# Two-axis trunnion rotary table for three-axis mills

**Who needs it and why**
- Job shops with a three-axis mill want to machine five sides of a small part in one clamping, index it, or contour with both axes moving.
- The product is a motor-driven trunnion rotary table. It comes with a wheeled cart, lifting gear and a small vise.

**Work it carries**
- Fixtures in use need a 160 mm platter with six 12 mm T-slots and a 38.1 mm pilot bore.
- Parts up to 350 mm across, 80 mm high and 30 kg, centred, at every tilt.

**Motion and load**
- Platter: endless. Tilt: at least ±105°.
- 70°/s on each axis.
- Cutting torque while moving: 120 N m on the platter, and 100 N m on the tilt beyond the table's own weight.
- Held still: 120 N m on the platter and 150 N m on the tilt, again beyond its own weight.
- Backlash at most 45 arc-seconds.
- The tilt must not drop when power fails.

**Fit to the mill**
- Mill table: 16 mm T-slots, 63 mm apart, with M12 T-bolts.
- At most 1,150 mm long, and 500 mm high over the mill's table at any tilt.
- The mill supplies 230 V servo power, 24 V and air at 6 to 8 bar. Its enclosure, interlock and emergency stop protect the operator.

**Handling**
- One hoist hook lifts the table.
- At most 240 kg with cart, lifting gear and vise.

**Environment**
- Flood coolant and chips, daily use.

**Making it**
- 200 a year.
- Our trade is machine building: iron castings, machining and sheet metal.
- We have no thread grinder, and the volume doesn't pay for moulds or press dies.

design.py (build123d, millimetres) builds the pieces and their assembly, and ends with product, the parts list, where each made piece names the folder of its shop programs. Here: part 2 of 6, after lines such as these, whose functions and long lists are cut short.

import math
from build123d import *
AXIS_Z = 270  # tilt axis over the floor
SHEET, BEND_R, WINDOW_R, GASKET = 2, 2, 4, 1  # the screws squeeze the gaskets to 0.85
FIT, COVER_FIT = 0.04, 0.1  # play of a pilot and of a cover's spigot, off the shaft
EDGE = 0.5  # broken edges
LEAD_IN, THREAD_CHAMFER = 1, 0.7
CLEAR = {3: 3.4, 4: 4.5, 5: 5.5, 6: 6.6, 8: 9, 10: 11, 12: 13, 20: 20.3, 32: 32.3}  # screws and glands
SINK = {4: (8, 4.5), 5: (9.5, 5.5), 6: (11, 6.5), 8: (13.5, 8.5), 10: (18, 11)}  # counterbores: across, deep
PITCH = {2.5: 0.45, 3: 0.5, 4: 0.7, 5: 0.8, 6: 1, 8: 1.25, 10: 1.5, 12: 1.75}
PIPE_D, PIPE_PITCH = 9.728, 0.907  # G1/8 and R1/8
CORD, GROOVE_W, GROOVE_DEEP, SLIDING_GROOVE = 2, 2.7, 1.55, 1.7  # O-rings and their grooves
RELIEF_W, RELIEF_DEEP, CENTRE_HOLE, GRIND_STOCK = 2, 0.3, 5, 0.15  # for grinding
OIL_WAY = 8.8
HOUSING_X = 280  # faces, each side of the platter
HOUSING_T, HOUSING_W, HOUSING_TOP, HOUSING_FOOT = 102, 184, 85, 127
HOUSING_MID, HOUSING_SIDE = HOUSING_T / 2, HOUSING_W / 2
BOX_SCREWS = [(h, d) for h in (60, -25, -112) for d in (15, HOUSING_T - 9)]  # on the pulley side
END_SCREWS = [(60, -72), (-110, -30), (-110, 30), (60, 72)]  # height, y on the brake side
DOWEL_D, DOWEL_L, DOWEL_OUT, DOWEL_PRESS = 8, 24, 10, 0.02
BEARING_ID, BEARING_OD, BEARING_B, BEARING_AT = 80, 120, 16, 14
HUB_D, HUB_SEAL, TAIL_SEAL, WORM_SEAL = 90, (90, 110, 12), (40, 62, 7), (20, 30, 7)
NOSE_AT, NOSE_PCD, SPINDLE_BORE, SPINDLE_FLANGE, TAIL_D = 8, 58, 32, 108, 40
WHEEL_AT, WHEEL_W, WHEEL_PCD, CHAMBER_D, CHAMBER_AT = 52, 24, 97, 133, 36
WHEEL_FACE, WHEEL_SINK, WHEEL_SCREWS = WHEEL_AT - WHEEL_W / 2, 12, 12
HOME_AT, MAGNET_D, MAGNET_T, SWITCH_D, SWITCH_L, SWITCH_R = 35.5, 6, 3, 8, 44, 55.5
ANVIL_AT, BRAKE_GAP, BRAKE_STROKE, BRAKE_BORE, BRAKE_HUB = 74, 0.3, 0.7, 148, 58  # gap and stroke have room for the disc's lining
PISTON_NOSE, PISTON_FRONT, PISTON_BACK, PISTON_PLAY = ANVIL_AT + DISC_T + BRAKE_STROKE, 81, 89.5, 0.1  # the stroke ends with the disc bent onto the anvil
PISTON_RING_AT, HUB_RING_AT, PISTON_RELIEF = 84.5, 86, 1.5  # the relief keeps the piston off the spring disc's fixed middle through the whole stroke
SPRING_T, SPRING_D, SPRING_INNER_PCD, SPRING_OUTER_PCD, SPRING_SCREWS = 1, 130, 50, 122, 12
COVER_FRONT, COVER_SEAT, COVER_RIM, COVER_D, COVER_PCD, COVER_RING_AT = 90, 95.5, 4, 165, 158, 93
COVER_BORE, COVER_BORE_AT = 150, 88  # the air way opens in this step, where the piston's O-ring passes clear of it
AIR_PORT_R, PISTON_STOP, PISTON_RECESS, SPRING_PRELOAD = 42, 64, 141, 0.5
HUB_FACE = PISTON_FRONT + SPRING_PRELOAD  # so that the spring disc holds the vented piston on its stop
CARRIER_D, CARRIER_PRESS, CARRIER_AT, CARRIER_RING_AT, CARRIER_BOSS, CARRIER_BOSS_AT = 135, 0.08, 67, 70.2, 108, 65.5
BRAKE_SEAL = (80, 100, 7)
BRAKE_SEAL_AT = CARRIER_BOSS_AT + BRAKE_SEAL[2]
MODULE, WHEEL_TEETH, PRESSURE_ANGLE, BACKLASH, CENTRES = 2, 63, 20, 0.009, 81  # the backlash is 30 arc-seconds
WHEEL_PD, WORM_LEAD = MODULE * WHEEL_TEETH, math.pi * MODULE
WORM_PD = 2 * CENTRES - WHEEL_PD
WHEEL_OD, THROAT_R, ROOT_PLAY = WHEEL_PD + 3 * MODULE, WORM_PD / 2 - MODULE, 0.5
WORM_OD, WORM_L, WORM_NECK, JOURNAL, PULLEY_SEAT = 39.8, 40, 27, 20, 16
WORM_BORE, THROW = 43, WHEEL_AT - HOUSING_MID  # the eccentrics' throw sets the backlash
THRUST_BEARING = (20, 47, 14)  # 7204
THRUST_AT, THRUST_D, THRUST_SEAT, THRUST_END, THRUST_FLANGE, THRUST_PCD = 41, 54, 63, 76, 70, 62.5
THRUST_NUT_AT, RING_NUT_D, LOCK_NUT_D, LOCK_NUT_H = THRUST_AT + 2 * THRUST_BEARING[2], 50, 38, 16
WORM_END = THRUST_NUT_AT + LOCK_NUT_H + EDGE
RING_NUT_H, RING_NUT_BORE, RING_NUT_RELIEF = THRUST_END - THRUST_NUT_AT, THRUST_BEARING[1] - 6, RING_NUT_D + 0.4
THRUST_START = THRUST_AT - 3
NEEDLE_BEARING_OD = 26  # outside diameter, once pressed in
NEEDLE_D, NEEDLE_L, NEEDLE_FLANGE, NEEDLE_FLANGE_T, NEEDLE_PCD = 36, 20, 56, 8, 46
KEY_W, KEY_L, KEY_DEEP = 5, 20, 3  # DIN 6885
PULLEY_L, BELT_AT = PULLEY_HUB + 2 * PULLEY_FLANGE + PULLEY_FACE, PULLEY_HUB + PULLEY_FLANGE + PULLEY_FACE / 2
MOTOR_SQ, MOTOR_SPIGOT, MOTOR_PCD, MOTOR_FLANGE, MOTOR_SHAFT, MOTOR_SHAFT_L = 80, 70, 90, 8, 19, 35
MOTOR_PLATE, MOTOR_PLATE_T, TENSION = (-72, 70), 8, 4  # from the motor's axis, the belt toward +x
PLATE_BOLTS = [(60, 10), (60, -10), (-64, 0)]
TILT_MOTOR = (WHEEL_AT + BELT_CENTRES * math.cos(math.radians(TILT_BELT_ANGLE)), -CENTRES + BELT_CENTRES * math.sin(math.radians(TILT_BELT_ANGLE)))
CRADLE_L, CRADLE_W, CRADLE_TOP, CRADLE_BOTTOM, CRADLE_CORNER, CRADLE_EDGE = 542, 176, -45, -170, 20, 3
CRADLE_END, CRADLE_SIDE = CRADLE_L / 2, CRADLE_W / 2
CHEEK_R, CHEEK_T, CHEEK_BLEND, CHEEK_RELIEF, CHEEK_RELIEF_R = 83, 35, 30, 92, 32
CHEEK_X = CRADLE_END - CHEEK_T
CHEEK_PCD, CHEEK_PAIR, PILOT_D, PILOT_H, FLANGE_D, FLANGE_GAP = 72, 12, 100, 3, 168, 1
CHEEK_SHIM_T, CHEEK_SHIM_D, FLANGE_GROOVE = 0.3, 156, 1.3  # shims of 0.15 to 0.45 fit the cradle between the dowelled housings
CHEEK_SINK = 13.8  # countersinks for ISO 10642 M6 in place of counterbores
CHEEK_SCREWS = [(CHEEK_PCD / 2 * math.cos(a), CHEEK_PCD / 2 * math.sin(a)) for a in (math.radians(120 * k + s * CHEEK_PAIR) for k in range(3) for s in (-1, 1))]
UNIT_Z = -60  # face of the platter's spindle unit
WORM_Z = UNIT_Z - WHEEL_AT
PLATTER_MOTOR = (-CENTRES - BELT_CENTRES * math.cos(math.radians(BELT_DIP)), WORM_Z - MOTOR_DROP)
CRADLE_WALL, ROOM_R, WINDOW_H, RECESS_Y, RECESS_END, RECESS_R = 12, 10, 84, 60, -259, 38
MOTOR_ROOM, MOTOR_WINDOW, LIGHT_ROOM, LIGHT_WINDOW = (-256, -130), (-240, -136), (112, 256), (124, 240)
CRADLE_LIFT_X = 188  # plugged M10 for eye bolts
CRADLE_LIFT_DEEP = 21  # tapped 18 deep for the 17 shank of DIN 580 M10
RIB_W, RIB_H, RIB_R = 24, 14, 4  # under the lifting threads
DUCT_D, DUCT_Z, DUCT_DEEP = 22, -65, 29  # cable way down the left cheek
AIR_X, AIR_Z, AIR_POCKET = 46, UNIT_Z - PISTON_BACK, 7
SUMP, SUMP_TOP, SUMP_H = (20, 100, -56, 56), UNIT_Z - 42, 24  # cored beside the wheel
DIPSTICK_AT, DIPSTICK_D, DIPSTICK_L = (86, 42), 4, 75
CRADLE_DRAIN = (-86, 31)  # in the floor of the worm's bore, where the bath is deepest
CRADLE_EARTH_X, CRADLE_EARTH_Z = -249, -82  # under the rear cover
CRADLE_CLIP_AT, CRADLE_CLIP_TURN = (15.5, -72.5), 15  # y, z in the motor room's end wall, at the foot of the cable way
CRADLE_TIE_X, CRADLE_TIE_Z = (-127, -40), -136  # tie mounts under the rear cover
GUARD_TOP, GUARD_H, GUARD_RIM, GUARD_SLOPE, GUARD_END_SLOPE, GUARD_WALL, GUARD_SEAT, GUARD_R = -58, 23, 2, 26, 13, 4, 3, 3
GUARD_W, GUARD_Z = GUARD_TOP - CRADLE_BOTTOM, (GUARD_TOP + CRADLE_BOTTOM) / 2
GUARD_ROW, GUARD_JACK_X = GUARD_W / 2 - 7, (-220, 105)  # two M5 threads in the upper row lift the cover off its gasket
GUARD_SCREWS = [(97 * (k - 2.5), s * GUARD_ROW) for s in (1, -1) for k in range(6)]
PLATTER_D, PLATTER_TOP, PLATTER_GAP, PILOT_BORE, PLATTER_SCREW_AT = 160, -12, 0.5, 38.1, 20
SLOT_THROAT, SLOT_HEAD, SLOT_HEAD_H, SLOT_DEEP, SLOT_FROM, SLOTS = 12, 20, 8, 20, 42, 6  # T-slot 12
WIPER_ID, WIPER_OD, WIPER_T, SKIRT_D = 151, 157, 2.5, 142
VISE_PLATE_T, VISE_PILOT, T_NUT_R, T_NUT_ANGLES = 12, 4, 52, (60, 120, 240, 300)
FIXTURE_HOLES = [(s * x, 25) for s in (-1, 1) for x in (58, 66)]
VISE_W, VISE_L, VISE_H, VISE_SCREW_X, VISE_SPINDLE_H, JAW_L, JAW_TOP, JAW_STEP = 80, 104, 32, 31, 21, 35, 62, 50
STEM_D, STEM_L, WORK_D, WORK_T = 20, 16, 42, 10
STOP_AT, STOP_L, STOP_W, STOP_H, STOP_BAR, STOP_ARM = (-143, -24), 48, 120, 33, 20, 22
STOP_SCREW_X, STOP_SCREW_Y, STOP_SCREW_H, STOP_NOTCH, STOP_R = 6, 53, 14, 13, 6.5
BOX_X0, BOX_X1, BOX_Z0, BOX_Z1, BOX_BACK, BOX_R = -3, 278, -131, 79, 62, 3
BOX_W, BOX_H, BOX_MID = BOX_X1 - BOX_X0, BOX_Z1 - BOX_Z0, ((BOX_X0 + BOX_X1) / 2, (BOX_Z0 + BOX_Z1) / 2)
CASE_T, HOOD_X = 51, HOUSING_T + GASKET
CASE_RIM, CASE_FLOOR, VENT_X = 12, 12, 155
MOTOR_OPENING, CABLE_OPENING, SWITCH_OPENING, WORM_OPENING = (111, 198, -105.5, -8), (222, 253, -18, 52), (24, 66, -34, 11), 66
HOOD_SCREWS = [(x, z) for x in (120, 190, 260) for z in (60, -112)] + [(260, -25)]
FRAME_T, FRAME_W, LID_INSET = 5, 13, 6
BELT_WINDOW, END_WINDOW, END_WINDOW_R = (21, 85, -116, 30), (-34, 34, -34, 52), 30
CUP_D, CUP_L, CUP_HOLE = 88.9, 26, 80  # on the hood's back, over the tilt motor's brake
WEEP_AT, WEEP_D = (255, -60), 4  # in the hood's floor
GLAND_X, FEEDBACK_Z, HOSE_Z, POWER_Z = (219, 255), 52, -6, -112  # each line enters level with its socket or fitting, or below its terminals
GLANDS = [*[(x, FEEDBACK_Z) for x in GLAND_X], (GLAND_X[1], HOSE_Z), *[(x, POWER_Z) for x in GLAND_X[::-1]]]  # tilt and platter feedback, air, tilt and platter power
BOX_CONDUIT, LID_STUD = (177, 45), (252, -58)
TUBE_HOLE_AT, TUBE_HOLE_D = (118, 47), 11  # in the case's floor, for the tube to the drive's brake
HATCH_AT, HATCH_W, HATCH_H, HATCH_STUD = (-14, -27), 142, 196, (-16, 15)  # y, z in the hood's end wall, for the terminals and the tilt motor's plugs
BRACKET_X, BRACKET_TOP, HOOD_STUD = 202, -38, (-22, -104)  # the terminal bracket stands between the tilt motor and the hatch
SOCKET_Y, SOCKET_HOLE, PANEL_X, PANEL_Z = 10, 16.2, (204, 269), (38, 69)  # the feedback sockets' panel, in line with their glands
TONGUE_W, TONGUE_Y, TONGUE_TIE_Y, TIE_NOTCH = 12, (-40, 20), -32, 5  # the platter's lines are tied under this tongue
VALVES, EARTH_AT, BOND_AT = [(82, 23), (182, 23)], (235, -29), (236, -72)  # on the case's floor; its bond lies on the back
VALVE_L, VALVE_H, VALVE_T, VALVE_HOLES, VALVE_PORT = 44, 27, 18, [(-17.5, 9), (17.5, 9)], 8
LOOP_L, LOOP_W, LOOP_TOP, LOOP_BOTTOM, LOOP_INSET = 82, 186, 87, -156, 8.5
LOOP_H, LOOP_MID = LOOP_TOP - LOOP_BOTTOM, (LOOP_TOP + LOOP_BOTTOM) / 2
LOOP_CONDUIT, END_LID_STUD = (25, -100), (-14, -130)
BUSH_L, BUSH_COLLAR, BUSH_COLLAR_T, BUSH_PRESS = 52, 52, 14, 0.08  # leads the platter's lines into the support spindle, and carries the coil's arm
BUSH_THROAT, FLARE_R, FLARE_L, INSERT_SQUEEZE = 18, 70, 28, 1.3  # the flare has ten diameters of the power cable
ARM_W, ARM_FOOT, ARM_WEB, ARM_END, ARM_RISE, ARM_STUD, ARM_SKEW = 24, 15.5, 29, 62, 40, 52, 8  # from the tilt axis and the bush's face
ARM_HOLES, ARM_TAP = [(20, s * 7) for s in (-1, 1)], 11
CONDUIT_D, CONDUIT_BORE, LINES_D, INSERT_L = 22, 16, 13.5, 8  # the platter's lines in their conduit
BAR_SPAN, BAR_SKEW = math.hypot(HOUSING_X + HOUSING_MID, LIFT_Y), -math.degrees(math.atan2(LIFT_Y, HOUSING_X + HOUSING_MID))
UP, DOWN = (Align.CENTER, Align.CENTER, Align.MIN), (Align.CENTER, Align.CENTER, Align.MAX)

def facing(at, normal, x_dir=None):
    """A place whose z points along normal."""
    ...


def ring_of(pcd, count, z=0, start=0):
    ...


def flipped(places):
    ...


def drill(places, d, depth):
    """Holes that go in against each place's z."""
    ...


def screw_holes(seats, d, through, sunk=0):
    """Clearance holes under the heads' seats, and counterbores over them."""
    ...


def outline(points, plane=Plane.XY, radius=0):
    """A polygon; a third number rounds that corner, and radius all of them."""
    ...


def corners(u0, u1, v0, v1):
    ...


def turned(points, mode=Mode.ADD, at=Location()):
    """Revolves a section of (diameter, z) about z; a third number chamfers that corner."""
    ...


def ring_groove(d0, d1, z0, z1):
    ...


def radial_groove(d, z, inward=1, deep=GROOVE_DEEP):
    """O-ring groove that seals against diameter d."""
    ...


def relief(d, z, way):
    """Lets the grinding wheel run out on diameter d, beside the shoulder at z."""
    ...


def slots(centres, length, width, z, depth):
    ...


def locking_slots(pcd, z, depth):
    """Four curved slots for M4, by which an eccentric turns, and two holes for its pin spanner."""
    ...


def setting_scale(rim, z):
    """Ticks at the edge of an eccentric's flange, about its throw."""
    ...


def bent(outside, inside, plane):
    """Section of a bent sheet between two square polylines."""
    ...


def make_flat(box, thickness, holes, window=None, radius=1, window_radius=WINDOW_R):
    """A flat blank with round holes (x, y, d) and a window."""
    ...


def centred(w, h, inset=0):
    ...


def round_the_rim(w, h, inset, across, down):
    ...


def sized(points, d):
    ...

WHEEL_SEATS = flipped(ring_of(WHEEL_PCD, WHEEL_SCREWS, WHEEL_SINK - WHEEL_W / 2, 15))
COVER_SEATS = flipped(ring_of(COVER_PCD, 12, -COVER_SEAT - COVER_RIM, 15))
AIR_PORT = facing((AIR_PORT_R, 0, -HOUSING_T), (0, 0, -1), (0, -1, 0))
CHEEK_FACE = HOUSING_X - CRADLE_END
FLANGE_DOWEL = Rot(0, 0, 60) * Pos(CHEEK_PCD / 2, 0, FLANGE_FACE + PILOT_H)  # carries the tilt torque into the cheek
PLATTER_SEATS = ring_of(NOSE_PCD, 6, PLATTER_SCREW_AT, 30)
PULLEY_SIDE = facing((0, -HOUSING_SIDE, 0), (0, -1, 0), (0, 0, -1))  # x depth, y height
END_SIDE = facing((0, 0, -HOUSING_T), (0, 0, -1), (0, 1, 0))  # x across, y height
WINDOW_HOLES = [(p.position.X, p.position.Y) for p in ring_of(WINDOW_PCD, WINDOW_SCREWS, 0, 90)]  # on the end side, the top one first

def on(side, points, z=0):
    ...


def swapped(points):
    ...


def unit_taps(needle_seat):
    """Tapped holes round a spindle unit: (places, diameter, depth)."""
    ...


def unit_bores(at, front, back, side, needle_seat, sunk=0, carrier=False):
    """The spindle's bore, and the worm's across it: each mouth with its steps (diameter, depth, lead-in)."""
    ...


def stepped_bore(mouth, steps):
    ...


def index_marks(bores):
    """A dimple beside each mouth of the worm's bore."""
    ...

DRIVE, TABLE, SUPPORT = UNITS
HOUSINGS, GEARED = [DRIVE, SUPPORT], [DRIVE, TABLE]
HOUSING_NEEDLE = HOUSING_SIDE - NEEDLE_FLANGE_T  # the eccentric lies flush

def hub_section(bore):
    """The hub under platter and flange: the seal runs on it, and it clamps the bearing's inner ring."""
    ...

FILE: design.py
def make_seal_carrier():
    """The floor of the platter's oil bath. It is level with the sill of the worm's bore, so the bath drains and the brake under it stays dry."""
    seat, bore, back = CARRIER_D + CARRIER_PRESS, BRAKE_SEAL[1], EDGE - ANVIL_AT
    with BuildPart() as carrier:
        turned([(bore, -CARRIER_BOSS_AT, EDGE), (CARRIER_BOSS, -CARRIER_BOSS_AT, EDGE), (CARRIER_BOSS, -CARRIER_AT), (seat, -CARRIER_AT, 0.3), (seat, back),
                (BEARING_ID + 1, back), (BEARING_ID + 1, -BRAKE_SEAL_AT), (bore, -BRAKE_SEAL_AT)])
        radial_groove(seat, -CARRIER_RING_AT)
    return carrier.part


PISTON_TAPS = [(ring_of(SPRING_OUTER_PCD, SPRING_SCREWS, -PISTON_FRONT), 3, 6.5)]
COVER_TAPS = [(ring_of(SPRING_INNER_PCD, SPRING_SCREWS, -HUB_FACE), 4, 9), ([AIR_PORT], 5, HOUSING_T - COVER_FRONT), (on(END_SIDE, WINDOW_HOLES), 4, 8)]


def make_brake_piston():
    outer, inner = BRAKE_BORE - PISTON_PLAY, BRAKE_HUB
    with BuildPart() as piston:
        turned([(inner, -PISTON_FRONT), (PISTON_RECESS, -PISTON_FRONT), (PISTON_RECESS, -PISTON_NOSE), (outer, -PISTON_NOSE, EDGE), (outer, -PISTON_BACK, 1.5), (inner, -PISTON_BACK, EDGE)])
        radial_groove(BRAKE_BORE, -PISTON_RING_AT, 1, SLIDING_GROOVE)
        radial_groove(BRAKE_HUB - PISTON_PLAY, -HUB_RING_AT, -1, SLIDING_GROOVE)
        ring_groove(inner, SPRING_OUTER_PCD - 8, -PISTON_FRONT - PISTON_RELIEF, -PISTON_FRONT)
        drill(*PISTON_TAPS[0])
    return piston.part


def make_brake_cover():
    hub, spigot, seal_floor = BRAKE_HUB - PISTON_PLAY, COVER_BORE - COVER_FIT, TAIL_SEAL[2] + EDGE - HOUSING_T
    with BuildPart() as cover:
        turned([(TAIL_D + 1, -HUB_FACE), (hub, -HUB_FACE, LEAD_IN), (hub, -PISTON_BACK), (PISTON_STOP, -PISTON_BACK), (PISTON_STOP, -COVER_FRONT),
                (spigot, -COVER_FRONT, EDGE), (spigot, -COVER_SEAT), (COVER_D, -COVER_SEAT), (COVER_D, -COVER_SEAT - COVER_RIM), (BRAKE_BORE, -COVER_SEAT - COVER_RIM),
                (BRAKE_BORE, -HOUSING_T, EDGE), (TAIL_SEAL[1], -HOUSING_T, EDGE), (TAIL_SEAL[1], seal_floor), (TAIL_D + 1, seal_floor)])
        radial_groove(COVER_BORE, -COVER_RING_AT)
        screw_holes(COVER_SEATS, 4, COVER_RIM)
        for tap in COVER_TAPS:
            drill(*tap)
    return cover.part


# ---------------------------------------------------------------- worm gearing
WORM_ROOT, FLANK = 2 * (THROAT_R - ROOT_PLAY), math.tan(math.radians(PRESSURE_ANGLE))


def worm_gap(d):
    """Width of the worm's groove at diameter d."""
    return WORM_LEAD / 2 + (d - WORM_PD) * FLANK


def wheel_flank(z, reach, side):
    """The point of the wheel's flank at height z that the worm's flank touches, so far in from the worm's axis."""
    r = math.hypot(z, reach)
    along = MODULE / 2 * math.atan2(z, reach) + side * (WORM_LEAD + BACKLASH - worm_gap(2 * r)) / 2
    slope = MODULE / 2 * z / r**2 + side * FLANK * reach / r
    contact = Vector(CENTRES - reach, (reach - WORM_PD / 2) / slope, z)
    return contact.rotate(Axis.Z, math.degrees(2 * (along - contact.Y) / WHEEL_PD))


def tooth_gap(z):
    """Section of the gap between two of the wheel's teeth, with a round root."""
    floor, foot = (math.sqrt((WORM_OD / 2 + play) ** 2 - z**2) for play in (ROOT_PLAY, ROOT_PLAY / 3))
    mouth = CENTRES - WHEEL_OD / 2
    left, right = ([wheel_flank(z, reach, side) for reach in (foot, (foot + mouth) / 2, mouth)] for side in (-1, 1))
    root = Vector(left[0].X + right[0].X, left[0].Y + right[0].Y).normalized() * (CENTRES - floor) + Vector(0, 0, z)
    return Wire([Edge.make_three_point_arc(*left[::-1]), Edge.make_three_point_arc(left[0], root, right[0]), Edge.make_three_point_arc(*right), Edge.make_line(right[2], left[2])])


def wheel_blank():
    half = WHEEL_W / 2
    with BuildPart(mode=Mode.PRIVATE) as blank:
        turned([(BEARING_ID, half, LEAD_IN), (WHEEL_OD, half, EDGE), (WHEEL_OD, -half, EDGE), (BEARING_ID, -half)])
    return blank.part


def make_worm_wheel():
    blank, gap = wheel_blank(), Solid.make_loft([tooth_gap(k * (WHEEL_W + EDGE) / 6) for k in range(-3, 4)])
    with BuildPart() as wheel:  # its play on the spindle lets it be clocked true before the screws are tightened
        add(blank)
        Torus(CENTRES, THROAT_R, mode=Mode.SUBTRACT)  # the throat wraps round the worm
        with PolarLocations(0, WHEEL_TEETH, 180):
            add(gap, mode=Mode.SUBTRACT)
        screw_holes(WHEEL_SEATS, 5, WHEEL_W, WHEEL_SINK)
    return wheel.part


NEEDLE_SEATS = [HOUSING_NEEDLE, RECESS_Y]  # tilt, platter
MOTOR_FACES = [HOUSING_SIDE + GASKET + CASE_FLOOR, RECESS_Y]
PULLEY_STARTS = [y + MOTOR_PLATE_T + 1 for y in MOTOR_FACES]


def key_seat(reach):
    return facing((PULLEY_SEAT / 2 - KEY_DEEP, 0, -reach - PULLEY_L / 2 + 2), (1, 0, 0), (0, 0, 1))


WORM_SHOULDER, WORM_SEAT, THREAD_RELIEF = -WORM_L / 2 - 16, PULLEY_SEAT - 0.02, JOURNAL - 1.6


def worm_reliefs(reach):
    return [(JOURNAL, THRUST_AT, 1), (JOURNAL, WORM_SHOULDER, -1), (WORM_SEAT, -reach, -1)]


def worm_blank(reach):
    """reach: from the wheel's middle to the pulley's shoulder."""
    end, centre = -reach - PULLEY_L, CENTRE_HOLE * math.cos(math.radians(30))
    with BuildPart(mode=Mode.PRIVATE) as blank:
        turned([(0, WORM_END - centre), (CENTRE_HOLE, WORM_END), (JOURNAL, WORM_END, THREAD_CHAMFER), (JOURNAL, THRUST_AT), (WORM_NECK, THRUST_AT), (WORM_NECK, WORM_L / 2),
                (WORM_OD, WORM_L / 2), (WORM_OD, -WORM_L / 2), (WORM_NECK, -WORM_L / 2), (WORM_NECK, WORM_SHOULDER, LEAD_IN), (JOURNAL, WORM_SHOULDER),
                (JOURNAL, -reach, LEAD_IN), (WORM_SEAT, -reach), (WORM_SEAT, end, EDGE), (CENTRE_HOLE, end), (0, end + centre)])
        ring_groove(THREAD_RELIEF, JOURNAL, THRUST_NUT_AT - RELIEF_W / 2, THRUST_NUT_AT + RELIEF_W / 2)
        for groove in worm_reliefs(reach):
            relief(*groove)
    return blank.part


def make_worm(reach):
    groove = [(d / 2, s * worm_gap(d) / 2) for d, s in ((WORM_ROOT, -1), (WORM_OD + 0.6, -1), (WORM_OD + 0.6, 1), (WORM_ROOT, 1))]
    one_turn = Solid.sweep(outline(groove, Plane.XZ).face(), Wire([Edge.make_helix(WORM_LEAD, WORM_LEAD, WORM_PD / 2)]), is_frenet=True)
    blank = worm_blank(reach)
    with BuildPart() as worm:  # flanks finish-cut on the ground journals, nitrided and polished in place of thread grinding
        add(blank)
        for k in range(-4, 4):  # single start
            add(Pos(0, 0, (k + 0.25) * WORM_LEAD) * one_turn, mode=Mode.SUBTRACT)
        with BuildSketch(Plane(key_seat(reach))):
            SlotOverall(KEY_L, KEY_W)
        extrude(amount=KEY_W, mode=Mode.SUBTRACT)
    return worm.part


def make_tilt_worm():
    return make_worm(PULLEY_STARTS[0])


def make_platter_worm():
    return make_worm(PULLEY_STARTS[1])


THRUST_RELIEF = (THRUST_D - FIT, THRUST_SEAT, -1)


def make_thrust_eccentric():
    seat, mouth = THRUST_BEARING[1], THRUST_NUT_AT - RELIEF_W
    with BuildPart() as sleeve:
        turned([(0, THRUST_END), (THRUST_FLANGE, THRUST_END), (THRUST_FLANGE, THRUST_SEAT), (THRUST_D - FIT, THRUST_SEAT), (THRUST_D - FIT, THRUST_START, LEAD_IN), (0, THRUST_START)])
        turned([(0, THRUST_END), (RING_NUT_D, THRUST_END), (RING_NUT_D, THRUST_NUT_AT), (RING_NUT_RELIEF, THRUST_NUT_AT), (RING_NUT_RELIEF, mouth),
                (seat, mouth, EDGE), (seat, THRUST_AT), (RING_NUT_BORE, THRUST_AT), (RING_NUT_BORE, THRUST_START), (0, THRUST_START)], Mode.SUBTRACT, Pos(THROW, 0))
        relief(*THRUST_RELIEF)
        locking_slots(THRUST_PCD, THRUST_END, THRUST_END - THRUST_SEAT)
        setting_scale(THRUST_FLANGE, THRUST_END)
    return sleeve.part


PEG_NOTCHES = (ring_of(RING_NUT_BORE, 4, RING_NUT_H), 5, 3)


def make_ring_nut():
    with BuildPart() as nut:
        turned([(RING_NUT_BORE, 0), (RING_NUT_D, 0, THREAD_CHAMFER), (RING_NUT_D, RING_NUT_H, THREAD_CHAMFER), (RING_NUT_BORE, RING_NUT_H)])
        drill(*PEG_NOTCHES)
    return nut.part


WORM_SEAL_AT, NEEDLE_AT, NEEDLE_RING_AT = NEEDLE_FLANGE_T - EDGE, 1 - NEEDLE_L, -5


def make_needle_eccentric():
    floor = WORM_SEAL_AT - WORM_SEAL[2]
    with BuildPart() as sleeve:
        turned([(0, NEEDLE_FLANGE_T), (NEEDLE_FLANGE, NEEDLE_FLANGE_T, EDGE), (NEEDLE_FLANGE, 0), (NEEDLE_D - FIT, 0), (NEEDLE_D - FIT, -NEEDLE_L, LEAD_IN), (0, -NEEDLE_L)])
        turned([(0, NEEDLE_FLANGE_T), (WORM_SEAL[1] + 2 * EDGE, NEEDLE_FLANGE_T), (WORM_SEAL[1], WORM_SEAL_AT), (WORM_SEAL[1], floor), (NEEDLE_BEARING_OD, floor),
                (NEEDLE_BEARING_OD, EDGE - NEEDLE_L), (NEEDLE_BEARING_OD + 2 * EDGE, -NEEDLE_L), (0, -NEEDLE_L)], Mode.SUBTRACT, Pos(THROW, 0))
        radial_groove(NEEDLE_D, NEEDLE_RING_AT)
        locking_slots(NEEDLE_PCD, NEEDLE_FLANGE_T, NEEDLE_FLANGE_T)
        setting_scale(NEEDLE_FLANGE, NEEDLE_FLANGE_T)
    return sleeve.part


MOTOR_TAPS = (flipped(ring_of(MOTOR_PCD, 4, 0, 45)), 6, MOTOR_PLATE_T)
MOTOR_SEAT_D = MOTOR_SPIGOT + 0.03  # servo 80 input


def motor_plate_outline():
    return outline(corners(*MOTOR_PLATE, -MOTOR_SQ / 2, MOTOR_SQ / 2), radius=ROOM_R)


def make_motor_plate():
    with BuildPart() as plate:
        extrude(motor_plate_outline(), MOTOR_PLATE_T)
        drill([Pos(0, 0, MOTOR_PLATE_T)], MOTOR_SEAT_D, MOTOR_PLATE_T)
        slots(PLATE_BOLTS, CLEAR[6] + TENSION, CLEAR[6], MOTOR_PLATE_T, MOTOR_PLATE_T)  # to tension the belt
        drill(*MOTOR_TAPS)
    return plate.part


# ---------------------------------------------------------------- cradle and platter
CRADLE = Pos(0, 0, AXIS_Z)
GUARDS = [facing((0, s * CRADLE_SIDE, GUARD_Z), (0, s, 0), (-s, 0, 0)) for s in (-1, 1)]
CHEEK_SEATS = [CRADLE.inverse() * p for h in HOUSINGS for p in on(h, CHEEK_SCREWS, CHEEK_FACE + CHEEK_T)]
CHEEK_DOWELS = (flipped([CRADLE.inverse() * h * FLANGE_DOWEL * Pos(0, 0, CHEEK_SHIM_T) for h in HOUSINGS]), DOWEL_D, DOWEL_OUT + 3)
CRADLE_LIFTS = [Pos(s * CRADLE_LIFT_X, 0, CRADLE_TOP) for s in (-1, 1)]
CRADLE_AIR = facing((AIR_X, CRADLE_SIDE - AIR_POCKET, AIR_Z), (0, 1, 0), (0, 0, 1))
CRADLE_HOME = facing((0, CRADLE_SIDE, UNIT_Z - HOME_AT), (0, 1, 0), (1, 0, 0))
CRADLE_PLUGS = [Pos(*DIPSTICK_AT, CRADLE_TOP), facing((*CRADLE_DRAIN, CRADLE_BOTTOM), (0, 0, -1))]
RECESS = facing((PLATTER_MOTOR[0], -RECESS_Y, PLATTER_MOTOR[1]), (0, -1, 0), (1, 0, 0))
CRADLE_TIES = [facing((x, CRADLE_SIDE, CRADLE_TIE_Z), (0, 1, 0), (0, 0, -1)) for x in CRADLE_TIE_X]
CRADLE_CLIP = facing((MOTOR_ROOM[0], *CRADLE_CLIP_AT), (1, 0, 0), (0, 1, 0)) * Rot(0, 0, CRADLE_CLIP_TURN)
END_WALL = CRADLE_END + MOTOR_ROOM[0]
CRADLE_EARTH = facing((CRADLE_EARTH_X, CRADLE_SIDE, CRADLE_EARTH_Z), (0, 1, 0), (0, 0, -1))
CRADLE_TAPS = [([Pos(0, 0, UNIT_Z) * p for p in places], d, deep) for places, d, deep in unit_taps(RECESS_Y)] + [
    ([p for side in GUARDS for p in on(side, GUARD_SCREWS)], 4, 9.5),
    (on(RECESS, PLATE_BOLTS), 6, 15),
    (CRADLE_LIFTS, 10, CRADLE_LIFT_DEEP),
    ([CRADLE_EARTH], 5, CRADLE_WALL + 5),
    (flipped([CRADLE_CLIP * Pos(0, 0, -END_WALL)]), 5, END_WALL + 5),  # within the flange's O-ring
    (CRADLE_TIES, 3, 9.5),
]
CRADLE_PORTS = [(CRADLE_PLUGS, PIPE_D, 12, PIPE_PITCH), ([CRADLE_HOME], SWITCH_D, CRADLE_SIDE - SWITCH_R + 1, 1), ([CRADLE_AIR], 5, 8, PITCH[5])]
CRADLE_BORES = unit_bores(Pos(0, 0, UNIT_Z), CRADLE_TOP - UNIT_Z, UNIT_Z - CRADLE_BOTTOM, CRADLE_SIDE, RECESS_Y, carrier=True)
CRADLE_WAYS = [([CRADLE_AIR], 2.5, 28), (CRADLE_PLUGS[:1], OIL_WAY, 65), (CRADLE_PLUGS[1:], OIL_WAY, 55)]  # brake air, filler and drain
CHEEK_PILOTS = [facing((s * CRADLE_END, 0, 0), (s, 0, 0)) for s in (-1, 1)]
WINDOW_LOW, WINDOW_HIGH, POCKET_R = GUARD_Z - WINDOW_H / 2, GUARD_Z + WINDOW_H / 2, 6.5
KEY_ROOM = corners(-CHEEK_RELIEF / 2, CHEEK_RELIEF / 2, CRADLE_TOP, CHEEK_R)  # y, z: for the cheek screws' key
ELBOW_ROOM = corners(AIR_X - 14, AIR_X + 14, AIR_Z - 8.5, AIR_Z + 24)  # x, z
BELT_ROOM = [(RECESS_END, WINDOW_LOW, ROOM_R), (-CENTRES - 35, WINDOW_LOW, ROOM_R), (-CENTRES - 5, WORM_Z - RECESS_R, ROOM_R), (RECESS_R - CENTRES, WORM_Z - RECESS_R, RECESS_R - 1),
             (RECESS_R - CENTRES, WINDOW_HIGH, RECESS_R - 1), (RECESS_END, WINDOW_HIGH, ROOM_R)]  # x, z, radius


def cored_room(span, front, window, reach, rib):
    """A room with a window to each side and a rib across its ceiling."""
    ceiling = CRADLE_TOP - CRADLE_WALL
    with BuildPart(mode=Mode.PRIVATE) as room:
        with BuildSketch(Plane.XZ.offset(front - CRADLE_WALL)) as section:
            add(outline(corners(*span, CRADLE_BOTTOM + CRADLE_WALL, ceiling), radius=ROOM_R))
            with Locations((rib, ceiling)):
                Rectangle(RIB_W, 2 * RIB_H, mode=Mode.SUBTRACT)
            fillet(section.vertices().sort_by_distance((rib, ceiling))[:4], RIB_R)
        extrude(amount=2 * CRADLE_WALL - front - CRADLE_SIDE)
        fillet(room.faces().filter_by(Axis.Y).edges(), RIB_R - 1)
        extrude(outline(corners(*window, WINDOW_LOW, WINDOW_HIGH), Plane.XZ, ROOM_R), reach, both=True)
    return room.part


def cradle_rooms(reach=CRADLE_SIDE):
    return [cored_room(MOTOR_ROOM, RECESS_Y, MOTOR_WINDOW, reach, -CRADLE_LIFT_X), cored_room(LIGHT_ROOM, CRADLE_SIDE, LIGHT_WINDOW, reach, CRADLE_LIFT_X)]

def sump():
    with BuildPart(mode=Mode.PRIVATE) as room:
        extrude(outline(corners(*SUMP), Plane.XY.offset(SUMP_TOP), ROOM_R), -SUMP_H)
        fillet(room.faces().filter_by(Axis.Z).edges(), RIB_R - 1)
    return room.part


def make_cradle():
    rooms = [*cradle_rooms(), sump()]
    with BuildPart() as cheek:
        with BuildSketch(Plane.XZ):  # blend at its foot
            add(outline(corners(CHEEK_X - CHEEK_BLEND, CHEEK_X, CRADLE_TOP, CRADLE_TOP + CHEEK_BLEND)))
            with Locations((CHEEK_X - CHEEK_BLEND, CRADLE_TOP + CHEEK_BLEND)):
                Circle(CHEEK_BLEND, mode=Mode.SUBTRACT)
        extrude(amount=CHEEK_R, both=True)
        extrude(outline(KEY_ROOM, Plane.YZ, CHEEK_RELIEF_R), CHEEK_X, mode=Mode.SUBTRACT)
        with BuildSketch(Plane.YZ.offset(CHEEK_X)):
            Circle(CHEEK_R)
            Rectangle(2 * CHEEK_R, CHEEK_R, align=(Align.CENTER, Align.MAX))
        extrude(amount=CHEEK_T)
    with BuildPart() as cradle:
        with BuildSketch(Plane.XZ) as side:
            add(outline(corners(-CRADLE_END, CRADLE_END, CRADLE_BOTTOM, CRADLE_TOP)))
            chamfer(side.vertices().group_by(Axis.Y)[0], CRADLE_CORNER)
        extrude(amount=CRADLE_SIDE, both=True)
        chamfer(cradle.edges().filter_by(Axis.X).group_by(Axis.Z)[-1], CRADLE_EDGE)
        with PolarLocations(0, 2):
            add(cheek.part)
        add(rooms, mode=Mode.SUBTRACT)
        extrude(outline(BELT_ROOM, Plane.XZ.offset(RECESS_Y)), CRADLE_SIDE - RECESS_Y, mode=Mode.SUBTRACT)
        for bore in CRADLE_BORES:
            stepped_bore(*bore)
        drill(CHEEK_PILOTS, PILOT_D, PILOT_H)
        drill(*CHEEK_DOWELS)
        screw_holes(CHEEK_SEATS, 6, CHEEK_T)
        with Locations(*CHEEK_SEATS):
            Cone(0, CHEEK_SINK / 2, CHEEK_SINK / 2, align=DOWN, mode=Mode.SUBTRACT)
        with BuildSketch(Plane.YZ.offset(-CRADLE_END)):  # cable way
            SlotCenterPoint((0, DUCT_Z / 2), (0, 0), DUCT_D)
        extrude(amount=DUCT_DEEP, mode=Mode.SUBTRACT)
        extrude(outline(ELBOW_ROOM, Plane.XZ.offset(-CRADLE_SIDE), POCKET_R), AIR_POCKET, mode=Mode.SUBTRACT)
        for holes in CRADLE_WAYS + CRADLE_TAPS + CRADLE_PORTS + [index_marks(CRADLE_BORES)]:
            drill(*holes[:3])
    return cradle.part


def guard_outline(z, end_inset, inset, corner):
    x, y = CRADLE_END - end_inset, GUARD_W / 2 - inset
    return outline([(-x, y), (-x, corner - y), (corner - x, -y), (x - corner, -y), (x, corner - y), (x, y)], Plane.XY.offset(z))


GUARD_LAND = (GUARD_W - WINDOW_H) / 2
GUARD_JACK = (flipped([Pos(x, GUARD_ROW) for x in GUARD_JACK_X]), 5, 10)


def cover_outside():
    with BuildPart(mode=Mode.PRIVATE) as body:
        loft([guard_outline(0, 0, 0, CRADLE_CORNER), guard_outline(GUARD_RIM, 0.1, 0.1, CRADLE_CORNER), guard_outline(GUARD_H, GUARD_END_SLOPE, GUARD_SLOPE, 16)], ruled=True)
        fillet(body.faces().sort_by(Axis.Z)[-1].edges(), GUARD_R)
    return body.part


def cover_hollow():
    with BuildPart(mode=Mode.PRIVATE) as room:
        loft([guard_outline(0, 11.5, GUARD_LAND - 0.5, 10), guard_outline(8, 12, GUARD_LAND, 10), guard_outline(GUARD_H - GUARD_WALL, 15.5, GUARD_SLOPE + 1.5, 13)], ruled=True)
        fillet(room.faces().sort_by(Axis.Z)[-1].edges(), GUARD_R)
    return room.part


def make_cradle_cover():
    with BuildPart() as cover:
        add(cover_outside())
        add(cover_hollow(), mode=Mode.SUBTRACT)
        screw_holes(on(Location(), GUARD_SCREWS, GUARD_SEAT), 4, GUARD_SEAT, GUARD_H)
        drill(*GUARD_JACK)
    return cover.part


def make_cradle_gasket():
    with BuildPart() as gasket:
        extrude(guard_outline(0, 0, 0, CRADLE_CORNER), GASKET)
        extrude(guard_outline(0, 11.5, GUARD_LAND - 0.5, 6), GASKET, mode=Mode.SUBTRACT)
        screw_holes(on(Location(), GUARD_SCREWS, GASKET), 4, GASKET)
    return gasket.part


WIPER_AT, PLATTER_FACE = CRADLE_TOP - UNIT_Z, PLATTER_TOP - UNIT_Z
PLATTER_UNDER, WIPER_FLOOR = WIPER_AT + PLATTER_GAP, WIPER_AT + WIPER_T + GROOVE_DEEP


def make_platter():
    with BuildPart() as platter:
        turned([(PILOT_BORE, PLATTER_FACE, LEAD_IN), (PLATTER_D, PLATTER_FACE, LEAD_IN), (PLATTER_D, PLATTER_UNDER), (SKIRT_D, PLATTER_UNDER),
                (SKIRT_D, FLANGE_GAP, LEAD_IN), *hub_section(PILOT_BORE)])
        ring_groove(WIPER_ID, WIPER_OD, PLATTER_UNDER, WIPER_FLOOR)
        for width, height in ((SLOT_THROAT, SLOT_DEEP), (SLOT_HEAD, SLOT_HEAD_H)):
            with BuildSketch(Plane.XY.offset(PLATTER_FACE - SLOT_DEEP)):
                with PolarLocations(PLATTER_D / 2, SLOTS):
                    SlotCenterToCenter(PLATTER_D - 2 * SLOT_FROM, width)
            extrude(amount=height, mode=Mode.SUBTRACT)
        screw_holes(PLATTER_SEATS, 8, PLATTER_SCREW_AT + NOSE_AT, PLATTER_FACE)
    return platter.part


def make_platter_seal():
    with BuildPart() as seal:
        turned(corners(WIPER_ID + 0.2, WIPER_OD - 0.2, 0, WIPER_T))
    return seal.part


T_NUTS = [Rot(0, 0, a) * Pos(T_NUT_R, 0) for a in T_NUT_ANGLES]
VISE_PLATE_SEATS = [p * Pos(0, 0, VISE_PLATE_T - SINK[8][1]) for p in T_NUTS]
VISE_HOLES = [(s * VISE_SCREW_X, 0) for s in (-1, 1)]
VISE_PLATE_TAPS = [(on(Location(), VISE_HOLES, VISE_PLATE_T), 8, VISE_PLATE_T), (on(Location(), FIXTURE_HOLES, VISE_PLATE_T), 5, VISE_PLATE_T)]


def make_vise_plate():
    with BuildPart() as plate:
        turned([(0, VISE_PLATE_T), (PLATTER_D, VISE_PLATE_T, LEAD_IN), (PLATTER_D, 0, EDGE), (PILOT_BORE - FIT, 0), (PILOT_BORE - FIT, -VISE_PILOT, LEAD_IN), (0, -VISE_PILOT)])
        screw_holes(VISE_PLATE_SEATS, 8, VISE_PLATE_T, VISE_PLATE_T)
        for tap in VISE_PLATE_TAPS:
            drill(*tap)
    return plate.part


STOP_SEATS = [facing((STOP_SCREW_X, s * STOP_SCREW_Y, STOP_SCREW_H), (-1, 0, 0)) for s in (-1, 1)]
STOP_TAPS = [(STOP_SEATS, 6, STOP_L / 2 - STOP_SCREW_X)]


def stop_outline():
    with BuildSketch(mode=Mode.PRIVATE) as fork:
        Rectangle(STOP_L, STOP_W)
        add(outline(corners(STOP_BAR - STOP_L / 2, STOP_L, STOP_ARM - STOP_W / 2, STOP_W / 2 - STOP_ARM), radius=STOP_R), mode=Mode.SUBTRACT)
    return fork.sketch


def make_stop_bracket():
    with BuildPart() as bracket:
        extrude(stop_outline(), STOP_H)
        with BuildSketch(Plane.YZ.offset(STOP_SCREW_X)):  # room for the stop screws' heads
            with Locations(*[(s * STOP_W / 2, STOP_SCREW_H) for s in (-1, 1)]):
                SlotCenterToCenter(STOP_W - 2 * STOP_SCREW_Y, STOP_NOTCH)
        extrude(amount=-STOP_L, mode=Mode.SUBTRACT)
        drill(*STOP_TAPS[0])
    return bracket.part


def make_workpiece():
    with BuildPart() as work:
        turned([(0, 0), (STEM_D, 0), (STEM_D, STEM_L), (WORK_D, STEM_L, EDGE), (WORK_D, STEM_L + WORK_T, EDGE), (0, STEM_L + WORK_T)])
    return work.part


# ---------------------------------------------------------------- motor box
BOX = Pos(HOUSING_X, 0, AXIS_Z)
CASE = DRIVE * PULLEY_SIDE * Pos(0, 0, GASKET)  # x to the right, y up, z toward the front
CASE_BOX, CASE_MOUTH, ON_FLOOR = (BOX_X0, BOX_X1, BOX_Z0, BOX_Z1), Pos(*BOX_MID, CASE_T), Pos(0, 0, CASE_FLOOR)
CASE_ROOM = (BOX_X0 + CASE_RIM, BOX_X1 - CASE_RIM, BOX_Z0 + CASE_RIM, BOX_Z1 - CASE_RIM)
FRAME_WINDOW = (MOTOR_OPENING[0], CABLE_OPENING[1], MOTOR_OPENING[2], CABLE_OPENING[3])
LID_SCREWS, CASE_SCREWS = round_the_rim(BOX_W, BOX_H, LID_INSET, 3, 3), swapped(BOX_SCREWS) + HOOD_SCREWS
CASE_SEATS = on(ON_FLOOR, CASE_SCREWS, -SINK[5][1])
TILT_MOUNT = ON_FLOOR * Pos(*TILT_MOTOR) * Rot(0, 0, 180)
WORM_HOLE, TUBE_HOLE = ON_FLOOR * Pos(HOUSING_MID, -CENTRES), ON_FLOOR * Pos(*TUBE_HOLE_AT)
CASE_VENT = facing((VENT_X, BOX_Z0, 2 * CASE_FLOOR), (0, -1, 0))  # lets the valves' exhaust out
CASE_TAPS = [
    (on(CASE_MOUTH, LID_SCREWS), 5, 13),
    ([p for valve in on(ON_FLOOR, VALVES) for p in on(valve, VALVE_HOLES)], 3, 9.5),
]
CASE_THROUGH_TAPS = [(on(TILT_MOUNT, PLATE_BOLTS), 6, CASE_FLOOR), (on(ON_FLOOR, [EARTH_AT, BOND_AT]), 5, CASE_FLOOR)]


def make_belt_case():
    with BuildPart() as case:
        extrude(outline(corners(*CASE_BOX), radius=BOX_R), CASE_T)
        extrude(outline(corners(*CASE_ROOM), Plane.XY.offset(CASE_FLOOR), ROOM_R), CASE_T, mode=Mode.SUBTRACT)
        for opening in (MOTOR_OPENING, CABLE_OPENING, SWITCH_OPENING):
            extrude(outline(corners(*opening), radius=ROOM_R), CASE_FLOOR, mode=Mode.SUBTRACT)
        drill([WORM_HOLE], WORM_OPENING, CASE_FLOOR)
        drill([TUBE_HOLE], TUBE_HOLE_D, CASE_FLOOR)
        drill([CASE_VENT], PIPE_D, CASE_RIM)
        screw_holes(CASE_SEATS, 5, CASE_FLOOR, SINK[5][1])
        for tap in CASE_TAPS + CASE_THROUGH_TAPS:
            drill(*tap)
    return case.part


def make_belt_case_gasket():
    with BuildPart() as gasket:
        extrude(outline(corners(*CASE_BOX), radius=BOX_R), GASKET)
        for window in (BELT_WINDOW, FRAME_WINDOW):
            extrude(outline(corners(*window), radius=ROOM_R), GASKET, mode=Mode.SUBTRACT)
        screw_holes(on(Location(), CASE_SCREWS, GASKET), 5, GASKET)
    return gasket.part


def make_box_gasket():
    return make_flat(centred(BOX_W, BOX_H), GASKET, sized(LID_SCREWS, CLEAR[5]), centred(BOX_W, BOX_H, CASE_RIM), BOX_R, ROOM_R)


def make_box_lid():
    return make_flat(centred(BOX_W, BOX_H), SHEET, sized(LID_SCREWS, CLEAR[5]), radius=BOX_R)


def hood_plan(right):
    """Seen from above; one corner follows the bend of the back."""
    return outline([(HOOD_X, -HOUSING_SIDE), (right, -HOUSING_SIDE), (right, BOX_BACK), (HOOD_X, BOX_BACK, BEND_R + SHEET)])


HATCH = facing((BOX_X1, *HATCH_AT), (1, 0, 0), (0, 1, 0))  # x toward the back, y up
HATCH_BOX, HATCH_WINDOW, HATCH_SCREWS = centred(HATCH_W, HATCH_H), centred(HATCH_W, HATCH_H, FRAME_W), round_the_rim(HATCH_W, HATCH_H, FRAME_W / 2, 2, 3)
BRACKET_FACE = facing((BRACKET_X + SHEET, 0, 0), (1, 0, 0), (0, 1, 0))
BRACKET_FRONT, BRACKET_BACK, BRACKET_FOOT = FRAME_T - HOUSING_SIDE, BOX_BACK - SHEET, BOX_Z0 + SHEET
SOCKET_SEATS = [facing((x, SOCKET_Y, FEEDBACK_Z), (0, -1, 0), (1, 0, 0)) for x in GLAND_X]


def make_box_hood():
    def angle(t):
        return [(HOOD_X, BOX_Z1 - t), (BOX_X1 - t, BOX_Z1 - t), (BOX_X1 - t, BOX_Z0)]

    with BuildPart() as hood:
        extrude(bent(angle(0), angle(SHEET), Plane.XZ.offset(-BOX_BACK)), BOX_BACK + HOUSING_SIDE, dir=(0, -1, 0))
        fillet(hood.edges().filter_by(Axis.Z).sort_by_distance((HOOD_X, BOX_BACK, BOX_Z1))[0], BEND_R + SHEET)
        extrude(outline(corners(*HATCH_WINDOW), Plane(HATCH), WINDOW_R), -SHEET, mode=Mode.SUBTRACT)
        screw_holes(on(HATCH, HATCH_SCREWS), 5, SHEET)
    return hood.part


def make_hatch_frame():  # welded behind the hood's end wall
    return make_flat(HATCH_BOX, FRAME_T, sized(HATCH_SCREWS, 5), HATCH_WINDOW, WINDOW_R)


def make_hatch_gasket():
    return make_flat(HATCH_BOX, GASKET, sized(HATCH_SCREWS, CLEAR[5]), HATCH_WINDOW, WINDOW_R)


def make_hatch():
    return make_flat(HATCH_BOX, SHEET, sized(HATCH_SCREWS, CLEAR[5]), radius=WINDOW_R)


def make_terminal_bracket():
    return make_flat((BRACKET_FRONT, BRACKET_BACK, BRACKET_FOOT, BRACKET_TOP), SHEET, [])


def tongue_plan():
    """The socket bracket's wing over the conduit's mouth, seen from above; two notches keep the tie on its tongue."""
    (left, right), (tip, root) = (BOX_CONDUIT[0] + s * TONGUE_W / 2 for s in (-1, 1)), TONGUE_Y
    with BuildSketch(mode=Mode.PRIVATE) as plan:
        add(outline([(PANEL_X[0], BRACKET_BACK), (left, BRACKET_BACK), (left, tip, WINDOW_R), (right, tip, WINDOW_R), (right, root, WINDOW_R), (PANEL_X[0], root)]))
        with Locations((left, TONGUE_TIE_Y), (right, TONGUE_TIE_Y)):
            Circle(TIE_NOTCH / 2, mode=Mode.SUBTRACT)
    return plan.sketch


def make_socket_bracket():
    (left, right), (bottom, top), wing = PANEL_X, PANEL_Z, tongue_plan()

    def angle(t):
        return [(BRACKET_BACK, top - t), (SOCKET_Y - SHEET + t, top - t), (SOCKET_Y - SHEET + t, bottom)]

    with BuildPart() as bracket:
        extrude(bent(angle(0), angle(SHEET), Plane.YZ.offset(left)), right - left, dir=(1, 0, 0))
        extrude(Pos(0, 0, top - SHEET) * wing, SHEET, dir=(0, 0, 1))
        drill(flipped(SOCKET_SEATS), SOCKET_HOLE, SHEET)
    return bracket.part


def make_box_floor():
    with BuildPart() as floor:
        extrude(hood_plan(BOX_X1 - SHEET), SHEET)
        drill([Pos(*WEEP_AT, SHEET)], WEEP_D, SHEET)
    return floor.part


BOX_GLANDS = [facing((x, BOX_BACK, z), (0, 1, 0), (1, 0, 0)) for x, z in GLANDS + [BOX_CONDUIT]]
CUP = facing((TILT_MOTOR[0], BOX_BACK, TILT_MOTOR[1]), (0, 1, 0), (1, 0, 0))
BOX_END_HOLES = sized(swapped(END_SCREWS[:3]), CLEAR[5]) + sized(WINDOW_HOLES, CLEAR[4])


def make_box_back():
    def angle(t):
        return [(HOOD_X + t, -HOUSING_SIDE), (HOOD_X + t, BOX_BACK - t), (BOX_X1 - SHEET, BOX_BACK - t)]

    inside = BOX.inverse() * DRIVE * END_SIDE * Pos(0, 0, GASKET + SHEET)
    with BuildPart() as back:
        extrude(bent(angle(0), angle(SHEET), Plane.XY.offset(BOX_Z0 + SHEET)), BOX_H - 2 * SHEET, dir=(0, 0, 1))
        fillet(back.edges().filter_by(Axis.Y).group_by(Axis.Z)[-1].sort_by(Axis.X)[-1], BEND_R)
        extrude(outline(corners(*END_WINDOW), Plane(inside), END_WINDOW_R), -SHEET, mode=Mode.SUBTRACT)
        for x, y, d in BOX_END_HOLES:
            drill([inside * Pos(x, y)], d, SHEET)
        drill([CUP], CUP_HOLE, SHEET)
        drill(BOX_GLANDS[:-1], CLEAR[20], SHEET)
        drill(BOX_GLANDS[-1:], CLEAR[32], SHEET)
    return back.part


def make_motor_cup():
    with BuildPart() as cup:
        turned(corners(CUP_D - 2 * SHEET, CUP_D, 0, CUP_L))
    return cup.part


def make_motor_cup_end():
    with BuildPart() as end:
        Cylinder((CUP_D - SHEET) / 2, SHEET, align=UP)  # leaves a corner for the weld
    return end.part


def make_box_frame():  # welded into the hood's mouth
    return make_flat((HOOD_X + SHEET, BOX_X1 - SHEET, BOX_Z0 + SHEET, BOX_Z1 - SHEET), FRAME_T, sized(HOOD_SCREWS, 5), FRAME_WINDOW, BEND_R, ROOM_R)


def make_box_end_gasket():
    return make_flat((1 - HOUSING_SIDE, BOX_BACK - SHEET - BEND_R, 1 - HOUSING_FOOT, BOX_Z1), GASKET, BOX_END_HOLES, END_WINDOW, window_radius=END_WINDOW_R)


# ---------------------------------------------------------------- cable housing
LOOP = SUPPORT * END_SIDE * Pos(0, LOOP_MID, GASKET)  # x toward the front, y up, z outward
LOOP_SCREWS = round_the_rim(LOOP_W, LOOP_H, LOOP_INSET, 2, 3)
LOOP_HOLES = [(y, h - LOOP_MID, d) for y, h, d in sized(swapped(END_SCREWS), CLEAR[5]) + sized(WINDOW_HOLES, CLEAR[4])]
LOOP_WINDOW = (*END_WINDOW[:2], *(h - LOOP_MID for h in END_WINDOW[2:]))
LOOP_GLAND = facing((-LOOP_W / 2, LOOP_CONDUIT[1] - LOOP_MID, LOOP_CONDUIT[0]), (-1, 0, 0), (0, 0, 1))


def loop_wall(s):
    """Front and top for s = 1, back and bottom for s = -1."""
    def angle(t):
        return [(s * (LOOP_W / 2 - t), -s * LOOP_H / 2), (s * (LOOP_W / 2 - t), s * (LOOP_H / 2 - t)), (s * (SHEET - LOOP_W / 2), s * (LOOP_H / 2 - t))]

    extrude(bent(angle(0), angle(SHEET), Plane.XY), LOOP_L, dir=(0, 0, 1))


def make_cable_housing_front():
    with BuildPart() as wall:
        loop_wall(1)
    return wall.part


def make_cable_housing_rear():
    with BuildPart() as wall:
        loop_wall(-1)
        drill([LOOP_GLAND], CLEAR[32], SHEET)
    return wall.part


def make_cable_housing_back():
    return make_flat(centred(LOOP_W, LOOP_H, SHEET), SHEET, LOOP_HOLES, LOOP_WINDOW, BEND_R, END_WINDOW_R)


def make_cable_housing_frame():
    return make_flat(centred(LOOP_W, LOOP_H, SHEET), FRAME_T, sized(LOOP_SCREWS, 5), centred(LOOP_W, LOOP_H, SHEET + FRAME_W), BEND_R)


def make_cable_housing_gasket():
    return make_flat((-HOUSING_SIDE, HOUSING_SIDE, 1 - HOUSING_FOOT - LOOP_MID, HOUSING_TOP - LOOP_MID), GASKET, LOOP_HOLES, LOOP_WINDOW, window_radius=END_WINDOW_R)


def make_end_lid_gasket():
    return make_flat(centred(LOOP_W, LOOP_H), GASKET, sized(LOOP_SCREWS, CLEAR[5]), centred(LOOP_W, LOOP_H, SHEET + FRAME_W), BEND_R + SHEET)


def make_end_lid():
    return make_flat(centred(LOOP_W, LOOP_H), SHEET, sized(LOOP_SCREWS, CLEAR[5]), radius=BEND_R + SHEET)


BUSH_MOUTH = BUSH_THROAT + 2 * (FLARE_R - math.sqrt(FLARE_R**2 - FLARE_L**2))
BUSH_TAPS = (on(Location(), ARM_HOLES), 4, ARM_TAP)


def make_cable_bush():
    """Its bell mouth lies at z = 0, the seat of the insert that grips the lines at the far end."""
    seat, grip = SPINDLE_BORE + BUSH_PRESS, CONDUIT_D - INSERT_SQUEEZE
    with BuildPart() as bush:
        turned([(BUSH_THROAT, 0), (BUSH_COLLAR, 0), (BUSH_COLLAR, -BUSH_COLLAR_T, EDGE), (seat, -BUSH_COLLAR_T), (seat, -BUSH_L, LEAD_IN),
                (grip, -BUSH_L, LEAD_IN), (grip, INSERT_L - BUSH_L), (BUSH_THROAT, INSERT_L - BUSH_L)])
        with BuildSketch(Plane.XZ):
            with BuildLine():
                Polyline((BUSH_MOUTH / 2, 0), (0, 0), (0, -FLARE_L), (BUSH_THROAT / 2, -FLARE_L))
                RadiusArc((BUSH_THROAT / 2, -FLARE_L), (BUSH_MOUTH / 2, 0), FLARE_R)
            make_face()
        revolve(axis=Axis.Z, mode=Mode.SUBTRACT)
        drill(*BUSH_TAPS)
    return bush.part


def make_coil_arm():
    """Turns with the support spindle and carries the coil's moving end, so that the lines bend and do not twist."""
    def crank(t):
        return [(ARM_FOOT, t), (ARM_WEB + SHEET - t, t), (ARM_WEB + SHEET - t, ARM_RISE - SHEET + t), (ARM_END, ARM_RISE - SHEET + t)]

    with BuildPart() as arm:
        extrude(bent(crank(0), crank(SHEET), Plane.XZ), ARM_W / 2, both=True)
        fillet(arm.edges().filter_by(Axis.Z).group_by(Axis.X)[-1], WINDOW_R)
        screw_holes(on(Location(), ARM_HOLES, SHEET), 4, SHEET)
    return arm.part


# ---------------------------------------------------------------- lifting bar and cart
LIFTER = Pos(0, 0, AXIS_Z + HOUSING_TOP + SHEET) * Rot(0, 0, BAR_SKEW)
BAR_HOLES = [(BAR_SPAN, 0), (-BAR_SPAN, 0)]
